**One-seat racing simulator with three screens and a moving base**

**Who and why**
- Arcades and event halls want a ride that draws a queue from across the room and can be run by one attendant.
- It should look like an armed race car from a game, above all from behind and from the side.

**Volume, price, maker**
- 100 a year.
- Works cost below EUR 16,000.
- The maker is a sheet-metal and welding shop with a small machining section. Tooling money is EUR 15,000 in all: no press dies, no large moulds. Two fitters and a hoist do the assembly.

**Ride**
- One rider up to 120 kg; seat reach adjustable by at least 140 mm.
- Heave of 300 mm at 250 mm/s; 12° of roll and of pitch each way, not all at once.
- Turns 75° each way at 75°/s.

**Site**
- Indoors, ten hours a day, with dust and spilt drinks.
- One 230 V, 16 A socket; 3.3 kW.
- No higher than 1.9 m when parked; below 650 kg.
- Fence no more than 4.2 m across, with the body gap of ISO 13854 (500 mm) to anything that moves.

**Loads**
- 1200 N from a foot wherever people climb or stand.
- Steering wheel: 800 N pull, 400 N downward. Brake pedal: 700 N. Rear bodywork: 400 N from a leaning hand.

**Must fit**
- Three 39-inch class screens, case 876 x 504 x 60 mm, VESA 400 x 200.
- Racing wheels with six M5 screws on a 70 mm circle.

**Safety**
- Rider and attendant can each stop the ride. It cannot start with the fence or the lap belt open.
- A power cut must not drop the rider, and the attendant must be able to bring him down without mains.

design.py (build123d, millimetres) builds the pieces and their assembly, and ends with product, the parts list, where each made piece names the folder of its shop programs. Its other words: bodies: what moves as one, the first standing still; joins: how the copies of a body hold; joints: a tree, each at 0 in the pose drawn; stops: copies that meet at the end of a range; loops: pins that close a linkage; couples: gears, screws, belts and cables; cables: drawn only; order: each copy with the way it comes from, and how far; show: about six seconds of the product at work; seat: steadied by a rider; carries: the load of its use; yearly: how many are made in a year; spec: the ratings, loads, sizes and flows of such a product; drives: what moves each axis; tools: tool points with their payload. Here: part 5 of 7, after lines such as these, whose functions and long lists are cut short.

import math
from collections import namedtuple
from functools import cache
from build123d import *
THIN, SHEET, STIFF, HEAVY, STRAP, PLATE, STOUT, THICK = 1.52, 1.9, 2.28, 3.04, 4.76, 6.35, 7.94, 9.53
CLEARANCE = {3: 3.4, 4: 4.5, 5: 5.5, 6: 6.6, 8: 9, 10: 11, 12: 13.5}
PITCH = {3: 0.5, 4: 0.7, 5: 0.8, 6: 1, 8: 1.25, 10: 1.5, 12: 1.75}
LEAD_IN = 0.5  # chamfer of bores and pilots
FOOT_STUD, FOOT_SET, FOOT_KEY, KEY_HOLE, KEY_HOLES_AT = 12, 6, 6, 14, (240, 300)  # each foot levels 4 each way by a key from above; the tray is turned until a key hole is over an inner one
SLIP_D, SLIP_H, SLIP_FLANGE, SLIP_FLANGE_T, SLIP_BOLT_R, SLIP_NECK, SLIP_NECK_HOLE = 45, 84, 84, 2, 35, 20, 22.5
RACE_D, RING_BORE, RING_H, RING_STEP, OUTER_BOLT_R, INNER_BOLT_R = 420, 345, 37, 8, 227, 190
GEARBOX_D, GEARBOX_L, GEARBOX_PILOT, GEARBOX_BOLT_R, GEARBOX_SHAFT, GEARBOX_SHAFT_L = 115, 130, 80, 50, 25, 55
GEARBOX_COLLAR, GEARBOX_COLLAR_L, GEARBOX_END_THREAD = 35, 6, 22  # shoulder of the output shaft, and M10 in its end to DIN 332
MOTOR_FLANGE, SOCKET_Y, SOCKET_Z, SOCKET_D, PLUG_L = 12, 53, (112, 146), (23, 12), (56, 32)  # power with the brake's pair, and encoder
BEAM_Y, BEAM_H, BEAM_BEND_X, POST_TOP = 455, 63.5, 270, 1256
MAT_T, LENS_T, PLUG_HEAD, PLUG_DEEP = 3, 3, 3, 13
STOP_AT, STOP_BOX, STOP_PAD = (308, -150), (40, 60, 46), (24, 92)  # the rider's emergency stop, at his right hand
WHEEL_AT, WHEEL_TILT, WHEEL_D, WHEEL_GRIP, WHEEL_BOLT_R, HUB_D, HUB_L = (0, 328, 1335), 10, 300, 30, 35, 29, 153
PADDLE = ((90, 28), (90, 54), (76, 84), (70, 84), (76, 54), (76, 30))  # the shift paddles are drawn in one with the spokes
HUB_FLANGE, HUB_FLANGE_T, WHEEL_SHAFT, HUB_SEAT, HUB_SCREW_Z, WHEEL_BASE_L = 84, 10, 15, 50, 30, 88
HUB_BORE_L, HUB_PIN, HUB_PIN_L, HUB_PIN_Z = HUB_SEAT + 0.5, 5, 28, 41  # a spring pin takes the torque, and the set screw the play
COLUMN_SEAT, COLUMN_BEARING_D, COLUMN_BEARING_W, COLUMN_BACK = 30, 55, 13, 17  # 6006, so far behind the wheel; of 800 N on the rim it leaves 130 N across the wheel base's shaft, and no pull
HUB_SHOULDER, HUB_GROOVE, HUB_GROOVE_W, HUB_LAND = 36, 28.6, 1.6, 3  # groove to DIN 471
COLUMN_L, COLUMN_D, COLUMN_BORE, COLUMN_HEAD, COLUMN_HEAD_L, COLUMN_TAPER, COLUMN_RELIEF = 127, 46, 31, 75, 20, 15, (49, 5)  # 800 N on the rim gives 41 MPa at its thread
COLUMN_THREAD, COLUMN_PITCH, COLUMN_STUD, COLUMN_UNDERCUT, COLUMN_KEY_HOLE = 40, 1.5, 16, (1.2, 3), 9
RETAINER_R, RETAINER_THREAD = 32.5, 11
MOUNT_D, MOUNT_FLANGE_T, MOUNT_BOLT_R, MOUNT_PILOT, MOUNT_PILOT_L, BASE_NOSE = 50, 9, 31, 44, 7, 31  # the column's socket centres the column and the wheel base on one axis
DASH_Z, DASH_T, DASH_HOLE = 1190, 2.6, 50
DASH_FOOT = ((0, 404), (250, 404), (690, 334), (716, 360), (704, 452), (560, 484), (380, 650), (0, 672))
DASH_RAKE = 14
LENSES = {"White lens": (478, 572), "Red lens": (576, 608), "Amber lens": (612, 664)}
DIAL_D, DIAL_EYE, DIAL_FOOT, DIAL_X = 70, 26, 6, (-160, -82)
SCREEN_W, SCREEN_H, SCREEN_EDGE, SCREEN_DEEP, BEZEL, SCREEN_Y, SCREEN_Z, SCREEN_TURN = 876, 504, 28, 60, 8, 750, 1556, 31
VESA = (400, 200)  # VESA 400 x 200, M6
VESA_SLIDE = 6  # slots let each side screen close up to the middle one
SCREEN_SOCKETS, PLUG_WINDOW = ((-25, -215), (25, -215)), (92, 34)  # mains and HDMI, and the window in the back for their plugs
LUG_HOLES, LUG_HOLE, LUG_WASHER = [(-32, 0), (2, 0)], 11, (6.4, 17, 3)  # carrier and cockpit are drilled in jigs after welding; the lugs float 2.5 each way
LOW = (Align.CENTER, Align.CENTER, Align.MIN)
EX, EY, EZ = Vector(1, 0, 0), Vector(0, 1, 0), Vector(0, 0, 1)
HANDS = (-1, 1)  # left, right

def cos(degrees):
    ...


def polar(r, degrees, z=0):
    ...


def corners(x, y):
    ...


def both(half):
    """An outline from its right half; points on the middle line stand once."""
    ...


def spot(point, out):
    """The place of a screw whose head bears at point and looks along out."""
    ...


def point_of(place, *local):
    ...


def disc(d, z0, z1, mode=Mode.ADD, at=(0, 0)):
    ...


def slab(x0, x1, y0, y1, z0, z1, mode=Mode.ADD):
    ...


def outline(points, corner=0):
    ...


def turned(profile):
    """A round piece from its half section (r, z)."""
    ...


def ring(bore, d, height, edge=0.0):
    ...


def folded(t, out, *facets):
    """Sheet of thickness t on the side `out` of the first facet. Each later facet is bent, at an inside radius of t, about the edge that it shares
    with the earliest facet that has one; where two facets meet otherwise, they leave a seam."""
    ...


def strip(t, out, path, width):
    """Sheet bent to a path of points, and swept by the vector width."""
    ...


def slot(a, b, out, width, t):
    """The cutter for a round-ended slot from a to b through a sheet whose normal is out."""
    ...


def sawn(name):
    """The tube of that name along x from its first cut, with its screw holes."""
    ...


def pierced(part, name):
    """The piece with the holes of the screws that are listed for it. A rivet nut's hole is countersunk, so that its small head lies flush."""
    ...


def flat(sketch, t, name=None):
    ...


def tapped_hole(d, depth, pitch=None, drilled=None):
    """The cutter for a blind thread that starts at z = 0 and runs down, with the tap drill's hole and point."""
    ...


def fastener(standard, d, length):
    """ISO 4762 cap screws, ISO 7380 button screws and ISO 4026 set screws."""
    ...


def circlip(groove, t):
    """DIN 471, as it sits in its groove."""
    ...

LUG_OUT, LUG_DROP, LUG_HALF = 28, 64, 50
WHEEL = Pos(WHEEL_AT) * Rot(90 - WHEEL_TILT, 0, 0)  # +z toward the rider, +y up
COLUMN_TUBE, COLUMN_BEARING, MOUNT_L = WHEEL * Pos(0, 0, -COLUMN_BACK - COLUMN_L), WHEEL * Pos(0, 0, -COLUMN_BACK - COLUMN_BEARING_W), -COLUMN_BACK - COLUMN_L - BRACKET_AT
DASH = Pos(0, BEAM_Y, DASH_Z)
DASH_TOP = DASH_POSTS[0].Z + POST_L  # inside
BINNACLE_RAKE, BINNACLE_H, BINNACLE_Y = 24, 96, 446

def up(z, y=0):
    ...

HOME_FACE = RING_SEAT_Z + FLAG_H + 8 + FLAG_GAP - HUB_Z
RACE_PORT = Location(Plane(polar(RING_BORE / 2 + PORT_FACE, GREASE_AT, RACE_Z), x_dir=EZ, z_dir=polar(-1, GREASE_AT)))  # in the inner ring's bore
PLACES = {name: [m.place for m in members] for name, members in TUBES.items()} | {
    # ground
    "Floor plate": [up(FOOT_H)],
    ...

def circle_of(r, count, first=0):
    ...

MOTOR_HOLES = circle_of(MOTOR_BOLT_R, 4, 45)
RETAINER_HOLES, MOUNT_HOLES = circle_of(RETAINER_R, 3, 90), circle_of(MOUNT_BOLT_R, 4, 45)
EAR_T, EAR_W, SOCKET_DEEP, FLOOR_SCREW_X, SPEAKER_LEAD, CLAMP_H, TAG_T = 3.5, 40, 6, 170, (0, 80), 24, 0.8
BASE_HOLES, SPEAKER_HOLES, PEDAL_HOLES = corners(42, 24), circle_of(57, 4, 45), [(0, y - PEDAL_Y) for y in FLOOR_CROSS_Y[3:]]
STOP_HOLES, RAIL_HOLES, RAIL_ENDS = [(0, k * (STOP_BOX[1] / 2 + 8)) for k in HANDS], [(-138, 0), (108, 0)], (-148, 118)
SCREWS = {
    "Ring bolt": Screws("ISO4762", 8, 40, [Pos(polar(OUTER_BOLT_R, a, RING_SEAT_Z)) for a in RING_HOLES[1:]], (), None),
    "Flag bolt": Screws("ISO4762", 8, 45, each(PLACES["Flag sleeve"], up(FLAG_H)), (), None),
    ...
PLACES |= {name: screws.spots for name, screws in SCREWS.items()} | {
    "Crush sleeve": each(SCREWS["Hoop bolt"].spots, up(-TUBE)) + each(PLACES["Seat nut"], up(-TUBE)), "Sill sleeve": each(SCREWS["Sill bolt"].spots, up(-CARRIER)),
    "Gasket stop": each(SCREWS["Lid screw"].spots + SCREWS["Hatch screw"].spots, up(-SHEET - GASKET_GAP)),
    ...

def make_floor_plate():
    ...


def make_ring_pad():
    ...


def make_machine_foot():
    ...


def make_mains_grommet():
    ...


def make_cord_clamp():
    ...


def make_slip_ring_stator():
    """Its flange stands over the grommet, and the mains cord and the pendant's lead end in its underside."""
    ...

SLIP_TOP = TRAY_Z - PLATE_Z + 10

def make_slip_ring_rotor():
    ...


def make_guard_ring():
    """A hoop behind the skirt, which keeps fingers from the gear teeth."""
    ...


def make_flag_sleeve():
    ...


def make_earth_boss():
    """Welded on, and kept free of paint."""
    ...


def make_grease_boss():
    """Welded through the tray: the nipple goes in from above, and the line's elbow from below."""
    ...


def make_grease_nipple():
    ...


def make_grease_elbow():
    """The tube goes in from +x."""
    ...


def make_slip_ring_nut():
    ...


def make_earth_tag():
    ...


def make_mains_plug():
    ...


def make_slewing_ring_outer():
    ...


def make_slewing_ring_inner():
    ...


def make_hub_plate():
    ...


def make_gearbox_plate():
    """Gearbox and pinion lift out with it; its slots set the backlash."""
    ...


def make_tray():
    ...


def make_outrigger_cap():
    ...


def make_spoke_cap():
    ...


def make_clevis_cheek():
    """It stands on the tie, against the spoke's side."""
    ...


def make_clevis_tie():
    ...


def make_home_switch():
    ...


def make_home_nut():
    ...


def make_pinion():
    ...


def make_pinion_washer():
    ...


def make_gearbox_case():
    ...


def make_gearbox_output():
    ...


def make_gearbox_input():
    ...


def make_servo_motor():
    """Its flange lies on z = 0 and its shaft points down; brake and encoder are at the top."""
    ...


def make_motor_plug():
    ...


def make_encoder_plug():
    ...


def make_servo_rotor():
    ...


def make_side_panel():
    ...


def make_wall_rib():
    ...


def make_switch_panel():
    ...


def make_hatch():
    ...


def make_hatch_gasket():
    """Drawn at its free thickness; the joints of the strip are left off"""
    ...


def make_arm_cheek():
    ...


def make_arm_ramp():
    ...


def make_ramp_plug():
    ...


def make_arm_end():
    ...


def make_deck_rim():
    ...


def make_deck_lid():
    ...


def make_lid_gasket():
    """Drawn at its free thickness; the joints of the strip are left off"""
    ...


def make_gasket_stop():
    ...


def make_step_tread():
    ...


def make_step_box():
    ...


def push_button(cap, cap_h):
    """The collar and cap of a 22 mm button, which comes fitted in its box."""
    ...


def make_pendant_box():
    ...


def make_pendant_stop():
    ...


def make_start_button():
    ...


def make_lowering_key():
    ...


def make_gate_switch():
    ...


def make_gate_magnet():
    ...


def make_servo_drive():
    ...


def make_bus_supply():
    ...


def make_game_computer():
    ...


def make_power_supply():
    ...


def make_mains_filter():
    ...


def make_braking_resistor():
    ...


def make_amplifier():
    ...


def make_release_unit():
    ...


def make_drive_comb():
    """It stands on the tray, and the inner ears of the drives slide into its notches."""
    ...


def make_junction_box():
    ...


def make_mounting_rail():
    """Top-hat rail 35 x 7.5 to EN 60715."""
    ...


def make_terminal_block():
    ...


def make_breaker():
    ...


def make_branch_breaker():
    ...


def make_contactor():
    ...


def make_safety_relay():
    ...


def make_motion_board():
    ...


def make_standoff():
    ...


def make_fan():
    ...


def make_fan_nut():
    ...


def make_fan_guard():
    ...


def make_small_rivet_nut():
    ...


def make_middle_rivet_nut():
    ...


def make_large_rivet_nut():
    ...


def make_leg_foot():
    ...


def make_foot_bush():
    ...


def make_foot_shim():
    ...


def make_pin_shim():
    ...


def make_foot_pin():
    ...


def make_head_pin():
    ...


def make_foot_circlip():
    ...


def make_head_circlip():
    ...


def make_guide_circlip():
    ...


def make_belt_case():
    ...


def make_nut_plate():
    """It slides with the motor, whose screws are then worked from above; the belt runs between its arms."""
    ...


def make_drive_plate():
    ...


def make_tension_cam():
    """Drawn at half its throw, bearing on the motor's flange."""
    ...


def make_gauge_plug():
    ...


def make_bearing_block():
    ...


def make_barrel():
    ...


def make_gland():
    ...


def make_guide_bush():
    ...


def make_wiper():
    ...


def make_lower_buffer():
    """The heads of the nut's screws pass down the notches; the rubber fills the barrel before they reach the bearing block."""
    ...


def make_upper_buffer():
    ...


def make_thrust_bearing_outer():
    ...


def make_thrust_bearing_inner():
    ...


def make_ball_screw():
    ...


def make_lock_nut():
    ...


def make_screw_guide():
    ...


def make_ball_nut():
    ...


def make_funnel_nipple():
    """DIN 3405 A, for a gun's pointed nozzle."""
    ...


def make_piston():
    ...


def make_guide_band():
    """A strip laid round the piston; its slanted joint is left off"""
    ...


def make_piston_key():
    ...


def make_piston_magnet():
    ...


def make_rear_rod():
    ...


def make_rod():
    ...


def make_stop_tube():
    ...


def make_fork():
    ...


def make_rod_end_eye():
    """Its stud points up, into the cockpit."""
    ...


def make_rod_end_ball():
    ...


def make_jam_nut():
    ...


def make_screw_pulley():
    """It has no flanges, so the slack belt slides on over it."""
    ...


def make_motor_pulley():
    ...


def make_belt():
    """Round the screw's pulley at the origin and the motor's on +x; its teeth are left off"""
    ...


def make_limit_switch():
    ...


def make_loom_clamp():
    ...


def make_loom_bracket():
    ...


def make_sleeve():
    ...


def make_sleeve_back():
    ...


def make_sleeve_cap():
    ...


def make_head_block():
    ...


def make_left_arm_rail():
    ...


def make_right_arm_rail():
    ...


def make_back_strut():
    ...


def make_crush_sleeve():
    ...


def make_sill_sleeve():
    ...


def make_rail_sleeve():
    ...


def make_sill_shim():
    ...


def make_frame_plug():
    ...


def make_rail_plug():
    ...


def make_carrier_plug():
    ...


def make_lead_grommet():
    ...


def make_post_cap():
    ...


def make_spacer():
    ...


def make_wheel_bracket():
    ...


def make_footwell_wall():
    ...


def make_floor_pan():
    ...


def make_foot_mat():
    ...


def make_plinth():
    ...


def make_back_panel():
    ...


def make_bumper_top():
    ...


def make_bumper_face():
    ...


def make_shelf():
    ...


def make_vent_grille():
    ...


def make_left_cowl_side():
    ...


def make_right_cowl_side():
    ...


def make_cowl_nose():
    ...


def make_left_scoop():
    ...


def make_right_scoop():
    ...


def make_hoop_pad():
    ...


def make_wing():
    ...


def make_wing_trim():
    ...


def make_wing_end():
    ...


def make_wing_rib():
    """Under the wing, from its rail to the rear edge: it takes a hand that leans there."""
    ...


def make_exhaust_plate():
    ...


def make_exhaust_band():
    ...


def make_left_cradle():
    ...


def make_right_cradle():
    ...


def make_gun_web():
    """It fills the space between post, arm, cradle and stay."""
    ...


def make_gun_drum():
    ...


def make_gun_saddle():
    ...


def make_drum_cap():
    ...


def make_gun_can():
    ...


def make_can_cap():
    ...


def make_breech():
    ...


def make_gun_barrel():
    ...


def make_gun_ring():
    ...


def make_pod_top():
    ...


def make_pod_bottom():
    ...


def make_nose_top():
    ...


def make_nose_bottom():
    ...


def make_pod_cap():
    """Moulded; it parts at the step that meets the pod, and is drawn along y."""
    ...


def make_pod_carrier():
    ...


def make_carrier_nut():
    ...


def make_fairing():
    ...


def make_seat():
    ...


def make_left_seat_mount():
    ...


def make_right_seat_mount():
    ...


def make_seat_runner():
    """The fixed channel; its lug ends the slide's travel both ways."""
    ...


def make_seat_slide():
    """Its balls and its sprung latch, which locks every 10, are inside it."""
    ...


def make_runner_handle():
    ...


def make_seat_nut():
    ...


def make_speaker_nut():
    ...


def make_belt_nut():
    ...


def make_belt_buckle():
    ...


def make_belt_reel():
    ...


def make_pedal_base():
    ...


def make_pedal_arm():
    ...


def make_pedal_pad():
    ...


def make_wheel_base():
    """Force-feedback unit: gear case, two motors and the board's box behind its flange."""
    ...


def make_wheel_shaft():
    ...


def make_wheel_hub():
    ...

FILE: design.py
def make_hub_pin():
    """ISO 8752, as it sits in its hole."""
    r = HUB_PIN / 2
    with BuildPart() as pin:
        add(turned([(r - 1, 0), (r - 0.3, 0), (r, -1), (r, 1 - HUB_PIN_L), (r - 0.3, -HUB_PIN_L), (r - 1, -HUB_PIN_L)]))
        slab(-0.3, 0.3, -r, 0, -HUB_PIN_L, 0, Mode.SUBTRACT)
    return pin.part


def make_hub_circlip():
    return circlip(HUB_GROOVE, 1.5)


def column_bearing_ring(seat, land, balls):
    """From the radius of its seat, over that of its land, to the row of balls."""
    w, edge = COLUMN_BEARING_W, math.copysign(1, land - seat)
    return turned([(seat + edge, 0), (land, 0), (land, 3), (balls, 4), (balls, w - 4), (land, w - 3), (land, w), (seat + edge, w), (seat, w - 1), (seat, 1)])


def make_column_bearing_outer():
    return column_bearing_ring(COLUMN_BEARING_D / 2, 23.5, 21.3)


def make_column_bearing_inner():
    return column_bearing_ring(COLUMN_SEAT / 2, 19, 21.25)


def make_bearing_retainer():
    return pierced(ring(COLUMN_RELIEF[0], COLUMN_HEAD, SHEET), "Bearing retainer")


def column_section():
    """Its bore from the head, and its outside from the stud without the thread's undercut; the shoulder that bears on the socket is z = 0."""
    seat, floor, (relief, deep), r = COLUMN_BEARING_D / 2, COLUMN_L - COLUMN_BEARING_W, COLUMN_RELIEF, COLUMN_THREAD / 2
    neck, lead = COLUMN_L - COLUMN_HEAD_L, COLUMN_UNDERCUT[0]
    return ([(seat + LEAD_IN, COLUMN_L), (seat, COLUMN_L - LEAD_IN), (seat, floor), (relief / 2, floor), (relief / 2, floor - deep), (COLUMN_BORE / 2, floor - deep), (COLUMN_BORE / 2, -COLUMN_STUD)],
            [(r - lead, -COLUMN_STUD), (r, lead - COLUMN_STUD), (r, 0), (COLUMN_D / 2, 0), (COLUMN_D / 2, neck - COLUMN_TAPER), (COLUMN_HEAD / 2, neck), (COLUMN_HEAD / 2, COLUMN_L)])


COLUMN_HOLES = [spot(way * COLUMN_D / 2 + EZ * (z - HUB_L + COLUMN_BACK + COLUMN_L), way) for way, z in ((EX, HUB_PIN_Z), (-EX, HUB_PIN_Z), (EY, HUB_SCREW_Z))]


def make_column_tube():
    (bore, outside), (deep, wide) = column_section(), COLUMN_UNDERCUT
    with BuildPart() as column:
        add(turned(bore + outside))  # M40 x 1.5; the bearing's seat is H7
        with Locations(up(-wide)):
            add(ring(COLUMN_THREAD - 2 * deep, COLUMN_D, wide), mode=Mode.SUBTRACT)
        with Locations(*COLUMN_HOLES):  # for a hook spanner, and then for the hub's pin and set screw
            Hole(COLUMN_KEY_HOLE / 2, COLUMN_D / 2)
        with Locations(*[(x, y, COLUMN_L) for x, y in RETAINER_HOLES]):
            add(tapped_hole(4, RETAINER_THREAD), mode=Mode.SUBTRACT)
    return column.part


def socket_section():
    """Its bore from the mouth at the thread's core, its outside from the pilot to the flange, and that from the mouth to the flange; it bears on the bracket at z = 0."""
    core, floor, nose, pilot = (COLUMN_THREAD - COLUMN_PITCH) / 2, MOUNT_L - COLUMN_STUD - 4 * COLUMN_PITCH, BASE_NOSE / 2 + 0.025, MOUNT_PILOT / 2
    return ([(core + 1.2, MOUNT_L), (core, MOUNT_L - 1.2), (core, floor), (nose, floor), (nose, LEAD_IN - MOUNT_PILOT_L), (nose + LEAD_IN, -MOUNT_PILOT_L)],
            [(pilot - LEAD_IN, -MOUNT_PILOT_L), (pilot, LEAD_IN - MOUNT_PILOT_L), (pilot, 0), (COLUMN_HEAD / 2, 0)],
            [(MOUNT_D / 2, MOUNT_L), (MOUNT_D / 2, MOUNT_FLANGE_T), (COLUMN_HEAD / 2, MOUNT_FLANGE_T)])


MOUNT_THREAD_END = MOUNT_L - COLUMN_STUD - 2 * COLUMN_PITCH


def make_column_socket():
    bore, rear, front = socket_section()
    with BuildPart() as mount:
        add(turned(bore + rear + front[::-1]))
        disc(COLUMN_THREAD, MOUNT_THREAD_END, MOUNT_L, Mode.SUBTRACT)  # M40 x 1.5
    return pierced(mount.part, "Column socket")


def make_wheel_spokes():
    reach = (WHEEL_D - WHEEL_GRIP) / 2
    with BuildSketch() as spokes:
        add(outline(both([(22, -reach), (18, -72), (58, -38), (84, -22), (reach, -24), (reach, 22), *PADDLE, (72, 30), (48, 50)])))
        Circle(reach - 8, mode=Mode.INTERSECT)
    return flat(spokes.sketch, HEAVY, "Wheel spokes")


def make_wheel_rim():
    with BuildPart() as rim:
        with Locations((0, 0, HEAVY / 2)):
            Torus((WHEEL_D - WHEEL_GRIP) / 2, WHEEL_GRIP / 2)
        add(make_wheel_spokes(), mode=Mode.SUBTRACT)
    return rim.part


def drafted(points, rakes, z0, z1, grow):
    """A prism over a plan whose sides lean in, each by its rake; grow moves every face but the bottom outward."""
    def plan(z):
        lines = []
        for a, b, rake in zip(points, [*points[1:], points[0]], rakes):
            n = (Vector(b) - Vector(a)).normalized().cross(EZ)
            lines.append((n, n.dot(Vector(a)) + grow / cos(rake) - (z - z0) * math.tan(math.radians(rake))))
        meet = lambda p, q: Vector(p[1] * q[0].Y - q[1] * p[0].Y, p[0].X * q[1] - q[0].X * p[1], 0) / p[0].cross(q[0]).Z + EZ * z
        return Wire.make_polygon([meet(p, q) for p, q in zip([lines[-1], *lines], lines)])
    low, high = ([e @ 0 for e in plan(z).order_edges()] for z in (z0 - 20, z1 + grow))
    walls = [Face(Wire.make_polygon([a, b, d, c])) for a, b, c, d in zip(low, low[1:] + low[:1], high, high[1:] + high[:1])]
    return Solid(Shell([Face(Wire.make_polygon(low[::-1])), *walls, Face(Wire.make_polygon(high))])).fix()


def dash_form(grow=0.0, skirt=0):
    """The forming tool's shape, or with grow that of the sheet on it."""
    height, plan = DASH_TOP - DASH_Z, [(x, y - BEAM_Y) for x, y in both(DASH_FOOT[1:])]
    hood = [(x, y - BEAM_Y) for x, y in both([(222, BINNACLE_Y), (200, 630)])]
    with BuildPart() as form:
        for points, rakes, z0, z1 in ((plan, [DASH_RAKE] * len(plan), 0, height), (hood, [12, 16, 12, BINNACLE_RAKE], height, height + BINNACLE_H)):
            prism = drafted(points, rakes, z0, z1, grow)
            add(prism.fillet(6 + grow, [e for e in prism.edges() if e.center().Z > z0 - 19 and (e.center().Z > z1 - 1 or abs(e.center().X) > 150 or z0)]))
        split(bisect_by=Plane.XY.offset(-skirt))
    return form.part


def make_dashboard():
    with BuildPart() as dash:
        add(dash_form(DASH_T))
        add(dash_form(), mode=Mode.SUBTRACT)
        with Locations(DASH.inverse() * WHEEL * up(-140)):
            Cylinder(DASH_HOLE / 2, 50, align=LOW, mode=Mode.SUBTRACT)
    return pierced(dash.part, "Dashboard")


def make_stop_pad():
    return flat(outline(corners(STOP_PAD[0] / 2, STOP_PAD[1] / 2), 4), THICK, "Stop pad")


def make_stop_box():
    width, length, height = STOP_BOX
    with BuildPart() as box:
        Box(width, length, height, align=LOW)
        fillet(edges().filter_by(Axis.Z), 5)
        Box(width - 16, length + 32, EAR_T, align=LOW)
        for at in STOP_HOLES:
            disc(CLEARANCE[5], 0, EAR_T, Mode.SUBTRACT, at)
    return box.part


def make_stop_button():
    return push_button(40, 12)


def lens(name):
    x0, x1 = LENSES[name]
    top = lambda x: 52 - 22 * (x - LENSES["White lens"][0]) / 186
    return flat(outline([(0, 0), (x1 - x0, 0), (x1 - x0, top(x1)), (0, top(x0))], 3), LENS_T)


def make_white_lens():
    return lens("White lens")


def make_red_lens():
    return lens("Red lens")


def make_amber_lens():
    return lens("Amber lens")


DIAL_TICKS = [(polar(DIAL_D / 2 - 12, a), polar(DIAL_D / 2 - 4, a)) for a in range(0, 181, 20)]


def make_dial():
    with BuildPart() as dial:
        disc(DIAL_D, 0, LENS_T)
        disc(DIAL_EYE, 0, LENS_T, Mode.SUBTRACT)
        split(bisect_by=Plane((0, -DIAL_FOOT, 0), z_dir=EY))
        for a, b in DIAL_TICKS:
            with Locations(Location(Plane((a + b) / 2 + EZ * LENS_T, x_dir=b - a, z_dir=EZ))):
                Box((b - a).length, 0.3, 0.6, mode=Mode.SUBTRACT)
    return dial.part


def make_speaker():
    with BuildPart() as speaker:
        with BuildSketch():
            RectangleRounded(102, 102, 16)
            with Locations(*SPEAKER_HOLES):
                Circle(CLEARANCE[4] / 2, mode=Mode.SUBTRACT)
        extrude(amount=2)
        add(turned([(0, 2), (48, 2), (28, 26), (34, 26), (34, 44), (0, 44)]))
        add(turned([(0, 0), (45, 0), (12, 18), (0, 14)]), mode=Mode.SUBTRACT)
    return speaker.part


def make_screen():
    with BuildPart() as screen:
        slab(-SCREEN_W / 2, SCREEN_W / 2, 0, SCREEN_EDGE, -SCREEN_H / 2, SCREEN_H / 2)
        with BuildSketch(Plane.XZ.offset(-SCREEN_EDGE)):
            Rectangle(640, 380)
        with BuildSketch(Plane.XZ.offset(-SCREEN_DEEP)):
            Rectangle(560, 300)
        loft()
        slab(BEZEL - SCREEN_W / 2, SCREEN_W / 2 - BEZEL, 0, 6, BEZEL - SCREEN_H / 2, SCREEN_H / 2 - BEZEL, Mode.SUBTRACT)
        with Locations(*[spot((x, SCREEN_DEEP, z), EY) for x, z in corners(VESA[0] / 2, VESA[1] / 2)]):
            Hole(3, 13)
        for x, z in SCREEN_SOCKETS:
            slab(x - 9, x + 9, SCREEN_EDGE - 8, SCREEN_EDGE, z - 5, z + 5, Mode.SUBTRACT)
    return screen.part


def make_screen_panel():
    inset = BEZEL + 1.2
    with BuildPart() as panel:
        slab(inset - SCREEN_W / 2, SCREEN_W / 2 - inset, 2, 6, inset - SCREEN_H / 2, SCREEN_H / 2 - inset)
    return panel.part


def make_middle_screen_back():
    lip = SCREEN_EDGE + 2 - SCREEN_DEEP
    with BuildPart() as back:
        add(strip(THIN, EZ, [(-380, lip, 200), (-380, 0, 200), (-380, 0, -200), (-380, lip, -200)], (760, 0, 0)))
    return pierced(back.part, "Middle screen back")


def make_side_screen_back():
    """+x is its outer end."""
    lip, end, top = SCREEN_EDGE + 2 - SCREEN_DEEP, SCREEN_W / 2 - 2, SCREEN_H / 2 + 8
    rim = [(-380, 0, 150), (-170, 0, 195), (-20, 0, top), (end, 0, top)]
    rim += [(x, y, -z) for x, y, z in rim[::-1]]
    flange = lambda a, b: [a, b, (b[0], lip, b[2]), (a[0], lip, a[2])]
    with BuildPart() as back:
        add(folded(THIN, EY, rim, *[flange(rim[k], rim[k + 1]) for k in (2, 3, 4)]))
        add([slot((x - VESA_SLIDE / 2, 0, z), (x + VESA_SLIDE / 2, 0, z), EY, CLEARANCE[6], THIN) for x, z in corners(VESA[0] / 2, VESA[1] / 2)], mode=Mode.SUBTRACT)
        with BuildSketch(Plane.XZ), Locations(*[(0, k * SCREEN_SOCKETS[0][1]) for k in HANDS]):  # on the left it hangs the other way up
            RectangleRounded(*PLUG_WINDOW, 8)
        extrude(amount=2 * THIN, both=True, mode=Mode.SUBTRACT)
    return back.part


def make_stay_lug():
    with BuildPart() as lug:
        add(strip(STRAP, -EZ, [(-48, -LUG_HALF, 0), (LUG_OUT, -LUG_HALF, 0), (LUG_OUT, -LUG_HALF, -LUG_DROP)], (0, 2 * LUG_HALF, 0)))
        with Locations(*LUG_HOLES):
            Hole(LUG_HOLE / 2)
    return lug.part


def make_lug_washer():
    return ring(*LUG_WASHER)


# =====================================================================================================================
# Sawn tubes (their lengths and cuts follow from TUBES) and screws
# =====================================================================================================================
def make_floor_rail():
    return sawn("Floor rail")


def make_lower_post():
    return sawn("Lower post")


def make_upper_post():
    return sawn("Upper post")


def make_front_post():
    return sawn("Front post")


def make_diagonal():
    return sawn("Diagonal")


def make_brace():
    return sawn("Brace")


def make_dash_rail():
    return sawn("Dash rail")


def make_seat_rail():
    return sawn("Seat rail")


def make_seat_post():
    return sawn("Seat post")


def make_side_rail():
    return sawn("Side rail")


def make_wing_rail():
    return sawn("Wing rail")


def make_beam_arm():
    return sawn("Beam arm")


def make_gun_arm():
    return sawn("Gun arm")


def make_gun_stay():
    return sawn("Gun stay")


def make_left_hoop_foot():
    return sawn("Left hoop foot")


def make_left_hoop_side():
    return sawn("Left hoop side")


def make_hoop_top():
    return sawn("Hoop top")


def make_right_hoop_side():
    return sawn("Right hoop side")


def make_right_hoop_foot():
    return sawn("Right hoop foot")


def make_spoke():
    return sawn("Spoke")


def make_outrigger():
    return sawn("Outrigger")


def make_deck_beam():
    return sawn("Deck beam")


def make_deck_cross():
    return sawn("Deck cross")


def make_floor_cross():
    return sawn("Floor cross")


def make_pedal_cross():
    return sawn("Pedal cross")


def make_cross_tube():
    return sawn("Cross tube")


def make_knee_cross():
    return sawn("Knee cross")


def make_top_bar():
    return sawn("Top bar")


def make_seat_bearer():
    return sawn("Seat bearer")


def make_cross_beam():
    return sawn("Cross beam")


def make_screen_sill():
    return sawn("Screen sill")


def make_screen_upright():
    return sawn("Screen upright")


def make_screen_spine():
    return sawn("Screen spine")


def make_screen_arm():
    return sawn("Screen arm")


def make_screen_drop():
    return sawn("Screen drop")


def make_left_screen_stay():
    return sawn("Left screen stay")


def make_right_screen_stay():
    return sawn("Right screen stay")


def make_exhaust_pipe():
    return sawn("Exhaust pipe")


def make_screw(name):
    return fastener(*SCREWS[name][:3])


def copies(name, piece):
    return [piece.moved(place) for place in PLACES[name]]


if __name__ == "__main__":
    assembly = Compound(children=[
        *copies("Floor rail", make_floor_rail()),  # Floor rail
        *copies("Lower post", make_lower_post()),  # Lower post
        *copies("Upper post", make_upper_post()),  # Upper post
        *copies("Front post", make_front_post()),  # Front post
        *copies("Diagonal", make_diagonal()),  # Diagonal
        *copies("Brace", make_brace()),  # Brace
        *copies("Dash rail", make_dash_rail()),  # Dash rail
        *copies("Seat rail", make_seat_rail()),  # Seat rail
        *copies("Seat post", make_seat_post()),  # Seat post
        *copies("Side rail", make_side_rail()),  # Side rail
        *copies("Wing rail", make_wing_rail()),  # Wing rail
        *copies("Beam arm", make_beam_arm()),  # Beam arm
        *copies("Gun arm", make_gun_arm()),  # Gun arm
        *copies("Gun stay", make_gun_stay()),  # Gun stay
        *copies("Left hoop foot", make_left_hoop_foot()),  # Left hoop foot
        *copies("Left hoop side", make_left_hoop_side()),  # Left hoop side
        *copies("Hoop top", make_hoop_top()),  # Hoop top
        *copies("Right hoop side", make_right_hoop_side()),  # Right hoop side
        *copies("Right hoop foot", make_right_hoop_foot()),  # Right hoop foot
        *copies("Spoke", make_spoke()),  # Spoke
        *copies("Outrigger", make_outrigger()),  # Outrigger
        *copies("Deck beam", make_deck_beam()),  # Deck beam
        *copies("Deck cross", make_deck_cross()),  # Deck cross
        *copies("Floor cross", make_floor_cross()),  # Floor cross
        *copies("Pedal cross", make_pedal_cross()),  # Pedal cross
        *copies("Cross tube", make_cross_tube()),  # Cross tube
        *copies("Knee cross", make_knee_cross()),  # Knee cross
        *copies("Top bar", make_top_bar()),  # Top bar
        *copies("Seat bearer", make_seat_bearer()),  # Seat bearer
        *copies("Cross beam", make_cross_beam()),  # Cross beam
        *copies("Screen sill", make_screen_sill()),  # Screen sill
        *copies("Screen upright", make_screen_upright()),  # Screen upright
        *copies("Screen spine", make_screen_spine()),  # Screen spine
        *copies("Screen arm", make_screen_arm()),  # Screen arm
        *copies("Screen drop", make_screen_drop()),  # Screen drop
        *copies("Left screen stay", make_left_screen_stay()),  # Left screen stay
        *copies("Right screen stay", make_right_screen_stay()),  # Right screen stay
        *copies("Exhaust pipe", make_exhaust_pipe()),  # Exhaust pipe
        *copies("Floor plate", make_floor_plate()),  # Floor plate
        *copies("Ring pad", make_ring_pad()),  # Ring pad
        *copies("Machine foot", make_machine_foot()),  # Machine foot
        *copies("Slewing ring outer", make_slewing_ring_outer()),  # Slewing ring outer
        *copies("Slewing ring inner", make_slewing_ring_inner()),  # Slewing ring inner
        *copies("Guard ring", make_guard_ring()),  # Guard ring
        *copies("Flag sleeve", make_flag_sleeve()),  # Flag sleeve
        *copies("Slip ring stator", make_slip_ring_stator()),  # Slip ring stator
        *copies("Slip ring rotor", make_slip_ring_rotor()),  # Slip ring rotor
        *copies("Slip ring nut", make_slip_ring_nut()),  # Slip ring nut
        *copies("Cord clamp", make_cord_clamp()),  # Cord clamp
        *copies("Mains grommet", make_mains_grommet()),  # Mains grommet
        *copies("Mains plug", make_mains_plug()),  # Mains plug
        *copies("Pendant box", make_pendant_box()),  # Pendant box
        *copies("Pendant stop", make_pendant_stop()),  # Pendant stop
        *copies("Lowering key", make_lowering_key()),  # Lowering key
        *copies("Gate switch", make_gate_switch()),  # Gate switch
        *copies("Gate magnet", make_gate_magnet()),  # Gate magnet
        *copies("Hub plate", make_hub_plate()),  # Hub plate
        *copies("Tray", make_tray()),  # Tray
        *copies("Outrigger cap", make_outrigger_cap()),  # Outrigger cap
        *copies("Clevis cheek", make_clevis_cheek()),  # Clevis cheek
        *copies("Clevis tie", make_clevis_tie()),  # Clevis tie
        *copies("Spoke cap", make_spoke_cap()),  # Spoke cap
        *copies("Home switch", make_home_switch()),  # Home switch
        *copies("Home nut", make_home_nut()),  # Home nut
        *copies("Gearbox plate", make_gearbox_plate()),  # Gearbox plate
        *copies("Gearbox case", make_gearbox_case()),  # Gearbox case
        *copies("Gearbox output", make_gearbox_output()),  # Gearbox output
        *copies("Gearbox input", make_gearbox_input()),  # Gearbox input
        *copies("Pinion", make_pinion()),  # Pinion
        *copies("Pinion washer", make_pinion_washer()),  # Pinion washer
        *copies("Grease boss", make_grease_boss()),  # Grease boss
        *copies("Grease nipple", make_grease_nipple()),  # Grease nipple
        *copies("Grease elbow", make_grease_elbow()),  # Grease elbow
        *copies("Servo motor", make_servo_motor()),  # Servo motor
        *copies("Servo rotor", make_servo_rotor()),  # Servo rotor
        *copies("Motor plug", make_motor_plug()),  # Motor plug
        *copies("Encoder plug", make_encoder_plug()),  # Encoder plug
        *copies("Side panel", make_side_panel()),  # Side panel
        *copies("Switch panel", make_switch_panel()),  # Switch panel
        *copies("Arm cheek", make_arm_cheek()),  # Arm cheek
        *copies("Arm ramp", make_arm_ramp()),  # Arm ramp
        *copies("Ramp plug", make_ramp_plug()),  # Ramp plug
        *copies("Arm end", make_arm_end()),  # Arm end
        *copies("Deck rim", make_deck_rim()),  # Deck rim
        *copies("Deck lid", make_deck_lid()),  # Deck lid
        *copies("Lid gasket", make_lid_gasket()),  # Lid gasket
        *copies("Wall rib", make_wall_rib()),  # Wall rib
        *copies("Hatch", make_hatch()),  # Hatch
        *copies("Hatch gasket", make_hatch_gasket()),  # Hatch gasket
        *copies("Gasket stop", make_gasket_stop()),  # Gasket stop
        *copies("Step tread", make_step_tread()),  # Step tread
        *copies("Step box", make_step_box()),  # Step box

        *copies("Start button", make_start_button()),  # Start button
        *copies("Servo drive", make_servo_drive()),  # Servo drive
        *copies("Bus supply", make_bus_supply()),  # Bus supply
        *copies("Game computer", make_game_computer()),  # Game computer
        *copies("Power supply", make_power_supply()),  # Power supply
        *copies("Mains filter", make_mains_filter()),  # Mains filter
        *copies("Braking resistor", make_braking_resistor()),  # Braking resistor
        *copies("Amplifier", make_amplifier()),  # Amplifier
        *copies("Release unit", make_release_unit()),  # Release unit
        *copies("Drive comb", make_drive_comb()),  # Drive comb
        *copies("Mounting rail", make_mounting_rail()),  # Mounting rail
        *copies("Terminal block", make_terminal_block()),  # Terminal block
        *copies("Breaker", make_breaker()),  # Breaker
        *copies("Branch breaker", make_branch_breaker()),  # Branch breaker
        *copies("Contactor", make_contactor()),  # Contactor
        *copies("Safety relay", make_safety_relay()),  # Safety relay
        *copies("Motion board", make_motion_board()),  # Motion board
        *copies("Standoff", make_standoff()),  # Standoff
        *copies("Fan", make_fan()),  # Fan
        *copies("Fan guard", make_fan_guard()),  # Fan guard
        *copies("Fan nut", make_fan_nut()),  # Fan nut
        *copies("Earth boss", make_earth_boss()),  # Earth boss
        *copies("Earth tag", make_earth_tag()),  # Earth tag
        *copies("Leg foot", make_leg_foot()),  # Leg foot
        *copies("Belt case", make_belt_case()),  # Belt case
        *copies("Drive plate", make_drive_plate()),  # Drive plate
        *copies("Bearing block", make_bearing_block()),  # Bearing block
        *copies("Foot bush", make_foot_bush()),  # Foot bush
        *copies("Foot shim", make_foot_shim()),  # Foot shim
        *copies("Foot pin", make_foot_pin()),  # Foot pin
        *copies("Pin shim", make_pin_shim()),  # Pin shim
        *copies("Foot circlip", make_foot_circlip()),  # Foot circlip
        *copies("Barrel", make_barrel()),  # Barrel
        *copies("Gland", make_gland()),  # Gland
        *copies("Guide bush", make_guide_bush()),  # Guide bush
        *copies("Wiper", make_wiper()),  # Wiper
        *copies("Lower buffer", make_lower_buffer()),  # Lower buffer
        *copies("Upper buffer", make_upper_buffer()),  # Upper buffer
        *copies("Thrust bearing outer", make_thrust_bearing_outer()),  # Thrust bearing outer
        *copies("Thrust bearing inner", make_thrust_bearing_inner()),  # Thrust bearing inner
        *copies("Ball screw", make_ball_screw()),  # Ball screw
        *copies("Lock nut", make_lock_nut()),  # Lock nut
        *copies("Screw guide", make_screw_guide()),  # Screw guide
        *copies("Guide circlip", make_guide_circlip()),  # Guide circlip
        *copies("Screw pulley", make_screw_pulley()),  # Screw pulley
        *copies("Motor pulley", make_motor_pulley()),  # Motor pulley
        *copies("Belt", make_belt()),  # Belt
        *copies("Nut plate", make_nut_plate()),  # Nut plate
        *copies("Tension cam", make_tension_cam()),  # Tension cam
        *copies("Gauge plug", make_gauge_plug()),  # Gauge plug
        *copies("Limit switch", make_limit_switch()),  # Limit switch
        *copies("Sleeve", make_sleeve()),  # Sleeve
        *copies("Sleeve back", make_sleeve_back()),  # Sleeve back
        *copies("Sleeve cap", make_sleeve_cap()),  # Sleeve cap
        *copies("Ball nut", make_ball_nut()),  # Ball nut
        *copies("Funnel nipple", make_funnel_nipple()),  # Funnel nipple
        *copies("Piston", make_piston()),  # Piston
        *copies("Guide band", make_guide_band()),  # Guide band
        *copies("Piston key", make_piston_key()),  # Piston key
        *copies("Piston magnet", make_piston_magnet()),  # Piston magnet
        *copies("Rear rod", make_rear_rod()),  # Rear rod
        *copies("Rod", make_rod()),  # Rod
        *copies("Stop tube", make_stop_tube()),  # Stop tube
        *copies("Rear fork", make_fork()),  # Rear fork
        *copies("Front fork", make_fork()),  # Front fork
        *copies("Head pin", make_head_pin()),  # Head pin
        *copies("Head circlip", make_head_circlip()),  # Head circlip
        *copies("Rod end ball", make_rod_end_ball()),  # Rod end ball
        *copies("Rod end eye", make_rod_end_eye()),  # Rod end eye
        *copies("Jam nut", make_jam_nut()),  # Jam nut
        *copies("Head block", make_head_block()),  # Head block
        *copies("Left arm rail", make_left_arm_rail()),  # Left arm rail
        *copies("Right arm rail", make_right_arm_rail()),  # Right arm rail
        *copies("Back strut", make_back_strut()),  # Back strut
        *copies("Junction box", make_junction_box()),  # Junction box
        *copies("Vent grille", make_vent_grille()),  # Vent grille
        *copies("Post cap", make_post_cap()),  # Post cap
        *copies("Spacer", make_spacer()),  # Spacer
        *copies("Wheel bracket", make_wheel_bracket()),  # Wheel bracket
        *copies("Loom bracket", make_loom_bracket()),  # Loom bracket
        *copies("Footwell wall", make_footwell_wall()),  # Footwell wall
        *copies("Floor pan", make_floor_pan()),  # Floor pan
        *copies("Foot mat", make_foot_mat()),  # Foot mat
        *copies("Plinth", make_plinth()),  # Plinth
        *copies("Back panel", make_back_panel()),  # Back panel
        *copies("Bumper top", make_bumper_top()),  # Bumper top
        *copies("Bumper face", make_bumper_face()),  # Bumper face
        *copies("Shelf", make_shelf()),  # Shelf
        *copies("Left cowl side", make_left_cowl_side()),  # Left cowl side
        *copies("Right cowl side", make_right_cowl_side()),  # Right cowl side
        *copies("Cowl nose", make_cowl_nose()),  # Cowl nose
        *copies("Left scoop", make_left_scoop()),  # Left scoop
        *copies("Right scoop", make_right_scoop()),  # Right scoop
        *copies("Hoop pad", make_hoop_pad()),  # Hoop pad
        *copies("Wing", make_wing()),  # Wing
        *copies("Wing trim", make_wing_trim()),  # Wing trim
        *copies("Wing rib", make_wing_rib()),  # Wing rib
        *copies("Wing end", make_wing_end()),  # Wing end
        *copies("Exhaust plate", make_exhaust_plate()),  # Exhaust plate
        *copies("Exhaust band", make_exhaust_band()),  # Exhaust band
        *copies("Left cradle", make_left_cradle()),  # Left cradle
        *copies("Right cradle", make_right_cradle()),  # Right cradle
        *copies("Gun drum", make_gun_drum()),  # Gun drum
        *copies("Gun saddle", make_gun_saddle()),  # Gun saddle
        *copies("Drum cap", make_drum_cap()),  # Drum cap
        *copies("Breech", make_breech()),  # Breech
        *copies("Gun can", make_gun_can()),  # Gun can
        *copies("Can cap", make_can_cap()),  # Can cap
        *copies("Gun web", make_gun_web()),  # Gun web
        *copies("Gun barrel", make_gun_barrel()),  # Gun barrel
        *copies("Gun ring", make_gun_ring()),  # Gun ring
        *copies("Pod top", make_pod_top()),  # Pod top
        *copies("Pod bottom", make_pod_bottom()),  # Pod bottom
        *copies("Pod cap", make_pod_cap()),  # Pod cap
        *copies("Nose top", make_nose_top()),  # Nose top
        *copies("Nose bottom", make_nose_bottom()),  # Nose bottom
        *copies("Pod carrier", make_pod_carrier()),  # Pod carrier
        *copies("Fairing", make_fairing()),  # Fairing
        *copies("Seat", make_seat()),  # Seat
        *copies("Left seat mount", make_left_seat_mount()),  # Left seat mount
        *copies("Right seat mount", make_right_seat_mount()),  # Right seat mount
        *copies("Seat runner", make_seat_runner()),  # Seat runner
        *copies("Seat slide", make_seat_slide()),  # Seat slide
        *copies("Runner handle", make_runner_handle()),  # Runner handle
        *copies("Seat nut", make_seat_nut()),  # Seat nut
        *copies("Pedal base", make_pedal_base()),  # Pedal base
        *copies("Pedal arm", make_pedal_arm()),  # Pedal arm
        *copies("Pedal pad", make_pedal_pad()),  # Pedal pad
        *copies("Wheel base", make_wheel_base()),  # Wheel base
        *copies("Wheel shaft", make_wheel_shaft()),  # Wheel shaft
        *copies("Wheel hub", make_wheel_hub()),  # Wheel hub
        *copies("Hub pin", make_hub_pin()),  # Hub pin
        *copies("Hub circlip", make_hub_circlip()),  # Hub circlip
        *copies("Column socket", make_column_socket()),  # Column socket
        *copies("Column tube", make_column_tube()),  # Column tube
        *copies("Column bearing outer", make_column_bearing_outer()),  # Column bearing outer
        *copies("Column bearing inner", make_column_bearing_inner()),  # Column bearing inner
        *copies("Bearing retainer", make_bearing_retainer()),  # Bearing retainer
        *copies("Wheel spokes", make_wheel_spokes()),  # Wheel spokes
        *copies("Wheel rim", make_wheel_rim()),  # Wheel rim
        *copies("Dashboard", make_dashboard()),  # Dashboard
        *copies("Stop pad", make_stop_pad()),  # Stop pad
        *copies("Stop box", make_stop_box()),  # Stop box
        *copies("Stop button", make_stop_button()),  # Stop button
        *copies("Dial", make_dial()),  # Dial
        *copies("White lens", make_white_lens()),  # White lens
        *copies("Red lens", make_red_lens()),  # Red lens
        *copies("Amber lens", make_amber_lens()),  # Amber lens
        *copies("Speaker", make_speaker()),  # Speaker
        *copies("Screen", make_screen()),  # Screen
        *copies("Screen panel", make_screen_panel()),  # Screen panel
        *copies("Middle screen back", make_middle_screen_back()),  # Middle screen back
        *copies("Side screen back", make_side_screen_back()),  # Side screen back
        *copies("Stay lug", make_stay_lug()),  # Stay lug
        *copies("Belt buckle", make_belt_buckle()),  # Belt buckle
        *copies("Belt reel", make_belt_reel()),  # Belt reel
        *copies("Frame plug", make_frame_plug()),  # Frame plug
        *copies("Rail plug", make_rail_plug()),  # Rail plug
        *copies("Carrier plug", make_carrier_plug()),  # Carrier plug
        *copies("Ring bolt", make_screw("Ring bolt")),  # Ring bolt
        *copies("Flag bolt", make_screw("Flag bolt")),  # Flag bolt
        *copies("Slip ring screw", make_screw("Slip ring screw")),  # Slip ring screw
        *copies("Cord screw", make_screw("Cord screw")),  # Cord screw
        *copies("Floor earth screw", make_screw("Floor earth screw")),  # Floor earth screw
        *copies("Hub bolt", make_screw("Hub bolt")),  # Hub bolt
        *copies("Gearbox screw", make_screw("Gearbox screw")),  # Gearbox screw
        *copies("Plate screw", make_screw("Plate screw")),  # Plate screw
        *copies("Yaw motor screw", make_screw("Yaw motor screw")),  # Yaw motor screw
        *copies("Pinion set screw", make_screw("Pinion set screw")),  # Pinion set screw
        *copies("Pinion end screw", make_screw("Pinion end screw")),  # Pinion end screw
        *copies("Housing screw", make_screw("Housing screw")),  # Housing screw
        *copies("Arm end screw", make_screw("Arm end screw")),  # Arm end screw
        *copies("Lid screw", make_screw("Lid screw")),  # Lid screw
        *copies("Hatch screw", make_screw("Hatch screw")),  # Hatch screw
        *copies("Tray screw", make_screw("Tray screw")),  # Tray screw
        *copies("Box screw", make_screw("Box screw")),  # Box screw
        *copies("Earth screw", make_screw("Earth screw")),  # Earth screw
        *copies("Rail screw", make_screw("Rail screw")),  # Rail screw
        *copies("Fan screw", make_screw("Fan screw")),  # Fan screw
        *copies("Board screw", make_screw("Board screw")),  # Board screw
        *copies("Tie bolt", make_screw("Tie bolt")),  # Tie bolt
        *copies("Barrel screw", make_screw("Barrel screw")),  # Barrel screw
        *copies("Gland screw", make_screw("Gland screw")),  # Gland screw
        *copies("Motor screw", make_screw("Motor screw")),  # Motor screw
        *copies("Switch screw", make_screw("Switch screw")),  # Switch screw
        *copies("Case screw", make_screw("Case screw")),  # Case screw
        *copies("Nut screw", make_screw("Nut screw")),  # Nut screw
        *copies("Rod set screw", make_screw("Rod set screw")),  # Rod set screw
        *copies("Screw pulley set screw", make_screw("Screw pulley set screw")),  # Screw pulley set screw
        *copies("Motor pulley set screw", make_screw("Motor pulley set screw")),  # Motor pulley set screw
        *copies("Clamp screw", make_screw("Clamp screw")),  # Clamp screw
        *copies("Sleeve screw", make_screw("Sleeve screw")),  # Sleeve screw
        *copies("Floor screw", make_screw("Floor screw")),  # Floor screw
        *copies("Back panel screw", make_screw("Back panel screw")),  # Back panel screw
        *copies("Shelf screw", make_screw("Shelf screw")),  # Shelf screw
        *copies("Exhaust screw", make_screw("Exhaust screw")),  # Exhaust screw
        *copies("Cowl screw", make_screw("Cowl screw")),  # Cowl screw
        *copies("Dash screw", make_screw("Dash screw")),  # Dash screw
        *copies("Hoop bolt", make_screw("Hoop bolt")),  # Hoop bolt
        *copies("Gun screw", make_screw("Gun screw")),  # Gun screw
        *copies("Carrier screw", make_screw("Carrier screw")),  # Carrier screw
        *copies("Pod screw", make_screw("Pod screw")),  # Pod screw
        *copies("Seat screw", make_screw("Seat screw")),  # Seat screw
        *copies("Seat bolt", make_screw("Seat bolt")),  # Seat bolt
        *copies("Runner screw", make_screw("Runner screw")),  # Runner screw
        *copies("Stop screw", make_screw("Stop screw")),  # Stop screw
        *copies("Pedal screw", make_screw("Pedal screw")),  # Pedal screw
        *copies("Belt bolt", make_screw("Belt bolt")),  # Belt bolt
        *copies("Pad screw", make_screw("Pad screw")),  # Pad screw
        *copies("Wheel base screw", make_screw("Wheel base screw")),  # Wheel base screw
        *copies("Column screw", make_screw("Column screw")),  # Column screw
        *copies("Retainer screw", make_screw("Retainer screw")),  # Retainer screw
        *copies("Hub set screw", make_screw("Hub set screw")),  # Hub set screw
        *copies("Wheel screw", make_screw("Wheel screw")),  # Wheel screw
        *copies("Speaker screw", make_screw("Speaker screw")),  # Speaker screw
        *copies("Sill bolt", make_screw("Sill bolt")),  # Sill bolt
        *copies("Lug screw", make_screw("Lug screw")),  # Lug screw
        *copies("Screen screw", make_screw("Screen screw")),  # Screen screw
        *copies("Crush sleeve", make_crush_sleeve()),  # Crush sleeve
        *copies("Sill sleeve", make_sill_sleeve()),  # Sill sleeve
        *copies("Sill shim", make_sill_shim()),  # Sill shim
        *copies("Lug washer", make_lug_washer()),  # Lug washer
        *copies("Rail sleeve", make_rail_sleeve()),  # Rail sleeve
        *copies("Carrier nut", make_carrier_nut()),  # Carrier nut
        *copies("Speaker nut", make_speaker_nut()),  # Speaker nut
        *copies("Belt nut", make_belt_nut()),  # Belt nut
        *copies("Small rivet nut", make_small_rivet_nut()),  # Small rivet nut
        *copies("Middle rivet nut", make_middle_rivet_nut()),  # Middle rivet nut
        *copies("Large rivet nut", make_large_rivet_nut()),  # Large rivet nut
        *copies("Loom clamp", make_loom_clamp()),  # Loom clamp
        *copies("Lead grommet", make_lead_grommet()),  # Lead grommet
    ])


# =====================================================================================================================
# The product
# =====================================================================================================================
YELLOW, BLACK, GREY, BLUE, EARTH_WIRE = "#f3cf2e paint", "#1d1d1f paint", "#5a5a5e paint", "#3f7fc4 plastic", "green and yellow rubber"
STEEL, PANEL, STAINLESS, ALLOY = "mild steel S235", "steel DC01", "stainless steel 304", "aluminium 6061-T6"
MADE = {
    (STEEL, BLACK): ["Floor plate", "Ring pad", "Guard ring", "Hub plate", "Gearbox plate", "Spoke", "Spoke cap", "Outrigger", "Outrigger cap", "Clevis cheek", "Tray", "Clevis tie", "Floor rail", "Lower post", "Upper post", "Front post", "Diagonal",
                     "Brace", "Dash rail", "Seat rail", "Seat post", "Side rail", "Wing rail", "Left arm rail", "Right arm rail", "Beam arm", "Cross beam", "Floor cross", "Pedal cross", "Cross tube", "Knee cross",
                     "Top bar", "Seat bearer", "Head block", "Post cap", "Spacer", "Crush sleeve", "Rail sleeve", "Grease boss", "Drive comb", "Wheel bracket", "Loom bracket", "Stop pad", "Left seat mount", "Right seat mount"],
    (STEEL, YELLOW): ["Back strut", "Gun arm", "Gun stay", "Left cradle", "Right cradle", "Left hoop foot", "Left hoop side", "Hoop top", "Right hoop side", "Right hoop foot", "Hoop pad", "Screen sill", "Sill sleeve",
                      "Screen upright", "Screen spine", "Screen arm", "Screen drop", "Left screen stay", "Right screen stay", "Stay lug", "Step tread", "Pod carrier", "Wing rib", "Deck beam", "Deck cross", "Wall rib"],
    (STEEL, "bright steel"): ["Earth boss"],
    (STEEL, "zinc steel"): ["Nut plate", "Pinion washer", "Sill shim"],
    (STEEL, "blackened steel"): ["Column socket", "Bearing retainer"],
    (PANEL, YELLOW): ["Side panel", "Switch panel", "Hatch", "Arm cheek", "Arm ramp", "Arm end", "Deck rim", "Step box", "Sleeve", "Sleeve back", "Sleeve cap", "Floor pan", "Plinth", "Back panel", "Bumper top",
                      "Bumper face", "Shelf", "Left cowl side", "Right cowl side", "Cowl nose", "Left scoop", "Right scoop", "Wing", "Wing end", "Nose top", "Nose bottom", "Fairing",
                      "Middle screen back", "Side screen back"],
    (PANEL, BLACK): ["Footwell wall"],
    (PANEL, "#3a3632 paint"): ["Deck lid"],
    (PANEL, GREY): ["Gun web"],
    (STAINLESS, "polished stainless steel"): ["Exhaust pipe", "Exhaust plate", "Exhaust band", "Wing trim", "Pod top", "Pod bottom", "Pedal pad"],
    (ALLOY, BLACK): ["Gland", "Gun drum", "Gun saddle", "Drum cap", "Gun can", "Can cap", "Breech", "Gun barrel", "Gun ring", "Wheel hub", "Column tube"],
    (ALLOY, "anodised aluminium"): ["Leg foot", "Belt case", "Drive plate", "Bearing block"],
    (ALLOY, "aluminium"): ["Piston", "Stop tube"],
    ("aluminium 6063-T6", "dark grey anodised aluminium"): ["Barrel"],
    ("steel C45", "blackened steel"): ["Pinion"],
    ("steel C45", "chrome"): ["Rear rod", "Rod"],
    ("steel C45", BLACK): ["Rear fork"],
    ("steel C45", YELLOW): ["Front fork"],
    ("alloy steel 42CrMo4", "blackened steel"): ["Foot pin", "Head pin"],
    ("acetal (POM)", "white plastic"): ["Screw guide", "Piston key"],
    ("ABS", "#202022 plastic"): ["Dashboard", "Vent grille", "Pod cap"],
    ("rubber", "black rubber"): ["Foot mat", "Lower buffer", "Upper buffer"],
    ("acrylic", "white plastic"): ["White lens"],
    ("acrylic", "#d02030 plastic"): ["Red lens"],
    ("acrylic", "#f0e890 plastic"): ["Amber lens"],
    ("acrylic", BLUE): ["Dial"],
    ("FR4", "green plastic"): ["Motion board"],
}


def thread(male, d, a, b, pitch=None):
    return {"male": male, "d": d, "pitch": pitch or PITCH[d], "from": list(a), "to": list(b)}


def tapped(d, points, z0, z1):
    return [thread(False, d, (*at, z0), (*at, z1)) for at in points]


def bought(name, finish, material, grams, threads=None, **more):
    return {"bought": name, "finish": finish, "material": material, "grams": grams, **({"threads": threads} if threads else {}), **more}


SLEWING = "slewing ring bearing, four-point, 420 race, 125 outer teeth module 4, lip seals"
GEARBOX = "planetary gearbox 115, 40:1, 230 N m"
SERVO = "AC servo motor 230 V 750 W, 2.39 N m, 3000 rpm, with 24 V brake and absolute encoder"
THRUST = "angular contact ball bearing 7202 B, 15 x 35 x 11"
WHEEL_BEARING = "deep groove ball bearing 6006-2Z, 30 x 55 x 13"
BALL_SCREW = "ball screw and nut 20 x 10, thread 495 long, 14 kN"
ROD_END = "rod end M20 x 1.5, male, with wide-angle ball, bore 16, 22 deg, 42 kN"
PEDAL_UNIT = "pedal unit with return spring and Hall sensor, 5 V"
WHEEL_UNIT = "force-feedback wheel base 24 V 60 W, two motors, gearbox, encoder, USB, shaft 15 with flat and cross hole"
STEERING = "steering wheel 300, aluminium spokes, foam grip, six M5 on a 70 circle"
SLIP_RING = "slip ring 3 x 25 A and 12 x 2 A, 440 V, with a flexible mounting flange"
MONITOR = "39 inch class monitor 230 V 60 W, picture 853 x 480, case 876 x 504, VESA 400 x 200"
PENDANT_UNIT = "pendant control station 24 V 2 A: emergency stop with two opening contacts, two green push buttons, and a key switch that springs back"
GATE_UNIT = "coded magnetic safety switch 24 V 0.4 A, two contacts, with its magnet"
STOP_UNIT = "slim emergency stop station 24 V 2 A, two opening contacts, two ears for M5"
RUNNERS = "pair of locking seat runners 380 long, 160 travel, with sprung latches and release bar, 150 kg"
BOUGHT = {
    "Machine foot": bought("levelling foot 40 with rubber pad, stud M12 x 15 with hexagon socket and locking patch, 400 kg", "black plastic", "PA6", 75, [thread(True, FOOT_STUD, (0, 0, -FOOT_SET), (0, 0, THICK))]),
    "Mains grommet": bought("rubber grommet for a 40 hole, bore 28", "black rubber", "rubber", 14),
    "Slewing ring outer": bought(SLEWING, "grey steel", "steel", 15500),
    "Slewing ring inner": bought(SLEWING, "grey steel", "steel", 12500, tapped(12, circle_of(INNER_BOLT_R, 6), 0, RING_H) + [thread(False, 6, RACE_PORT.position, point_of(RACE_PORT, 0, 0, -8))]),
    "Home switch": bought("inductive proximity switch M12 x 1, 24 V, range 2 mm", "nickel", "brass", 25, [thread(True, 12, (0, 0, HOME_FACE), (0, 0, 38), 1)]),
    "Gearbox case": bought(GEARBOX, "black paint", "steel", 5200, tapped(8, circle_of(GEARBOX_BOLT_R, 4, 45), 0, 16) + tapped(6, MOTOR_HOLES, GEARBOX_L - 10, GEARBOX_L)),
    "Gearbox output": bought(GEARBOX, "bright steel", "steel", 1000, tapped(10, [(0, 0)], -GEARBOX_SHAFT_L, GEARBOX_END_THREAD - GEARBOX_SHAFT_L)),
    "Gearbox input": bought(GEARBOX, "bright steel", "steel", 300),
    "Servo motor": bought(SERVO, "black paint", "aluminium", 2500, [thread(False, d, (0, SOCKET_Y - 10, z), (0, SOCKET_Y, z), 1) for z, d in zip(SOCKET_Z, SOCKET_D)]),
    "Motor plug": bought("servo power plug M23 x 1, six poles, 630 V 28 A", "nickel", "zinc", 110, [thread(True, SOCKET_D[0], (0, 0, 0), (0, 0, -8), 1)]),
    "Encoder plug": bought("keyed signal plug M12 x 1, eight poles, 30 V 2 A", "black plastic", "PA6", 22, [thread(True, SOCKET_D[1], (0, 0, 0), (0, 0, -8), 1)]),
    "Speaker nut": {"bought": "ISO10511 M4"}, "Belt nut": {"bought": "ISO7040 M10"},
    "Mains plug": bought("earthed mains plug CEE 7/7, 250 V 16 A", "black plastic", "PVC", 60),
    "Home nut": bought("lock nut M12 x 1", "nickel", "brass", 4, [thread(False, 12, (0, 0, 0), (0, 0, 4), 1)]),
    "Cord clamp": bought("cord grip clamp for an 11 mm cord, two screws M5", "black plastic", "PA6", 22),
    "Slip ring stator": bought(SLIP_RING, "aluminium", "aluminium", 210),
    "Slip ring rotor": bought(SLIP_RING, "black plastic", "PA6", 120, [thread(True, SLIP_NECK, (0, 0, SLIP_TOP - 12), (0, 0, SLIP_TOP), 1.5)]),
    "Slip ring nut": bought("lock nut M20 x 1.5, 27 across flats", "nickel", "brass", 15, [thread(False, SLIP_NECK, (0, 0, 0), (0, 0, 6), 1.5)]),
    "Flag sleeve": bought("spacer sleeve 8.4 x 14 x 6, steel", "zinc steel", "steel", 4.6),
    "Fan guard": bought("wire finger guard 120 x 120", "chrome", "steel", 35),
    "Belt buckle": bought("buckle of a lap belt, with a switch 24 V 0.5 A of two contacts, on an anchor tab for M10", "black plastic", "steel", 190),
    "Belt reel": bought("retractor with 1.2 m of lap belt and its tongue, on an anchor tab for M10", "black plastic", "steel", 620),
    "Frame plug": bought("tube end plug for tube 44.45 x 44.45 x 1-2.5", "black plastic", "polyethylene", 10),
    "Rail plug": bought("tube end plug for tube 38.1 x 38.1 x 1-2.5", "black plastic", "polyethylene", 8),
    "Carrier plug": bought("tube end plug for tube 38.1 x 38.1 x 1-2.5", "#f3cf2e plastic", "polyethylene", 8),
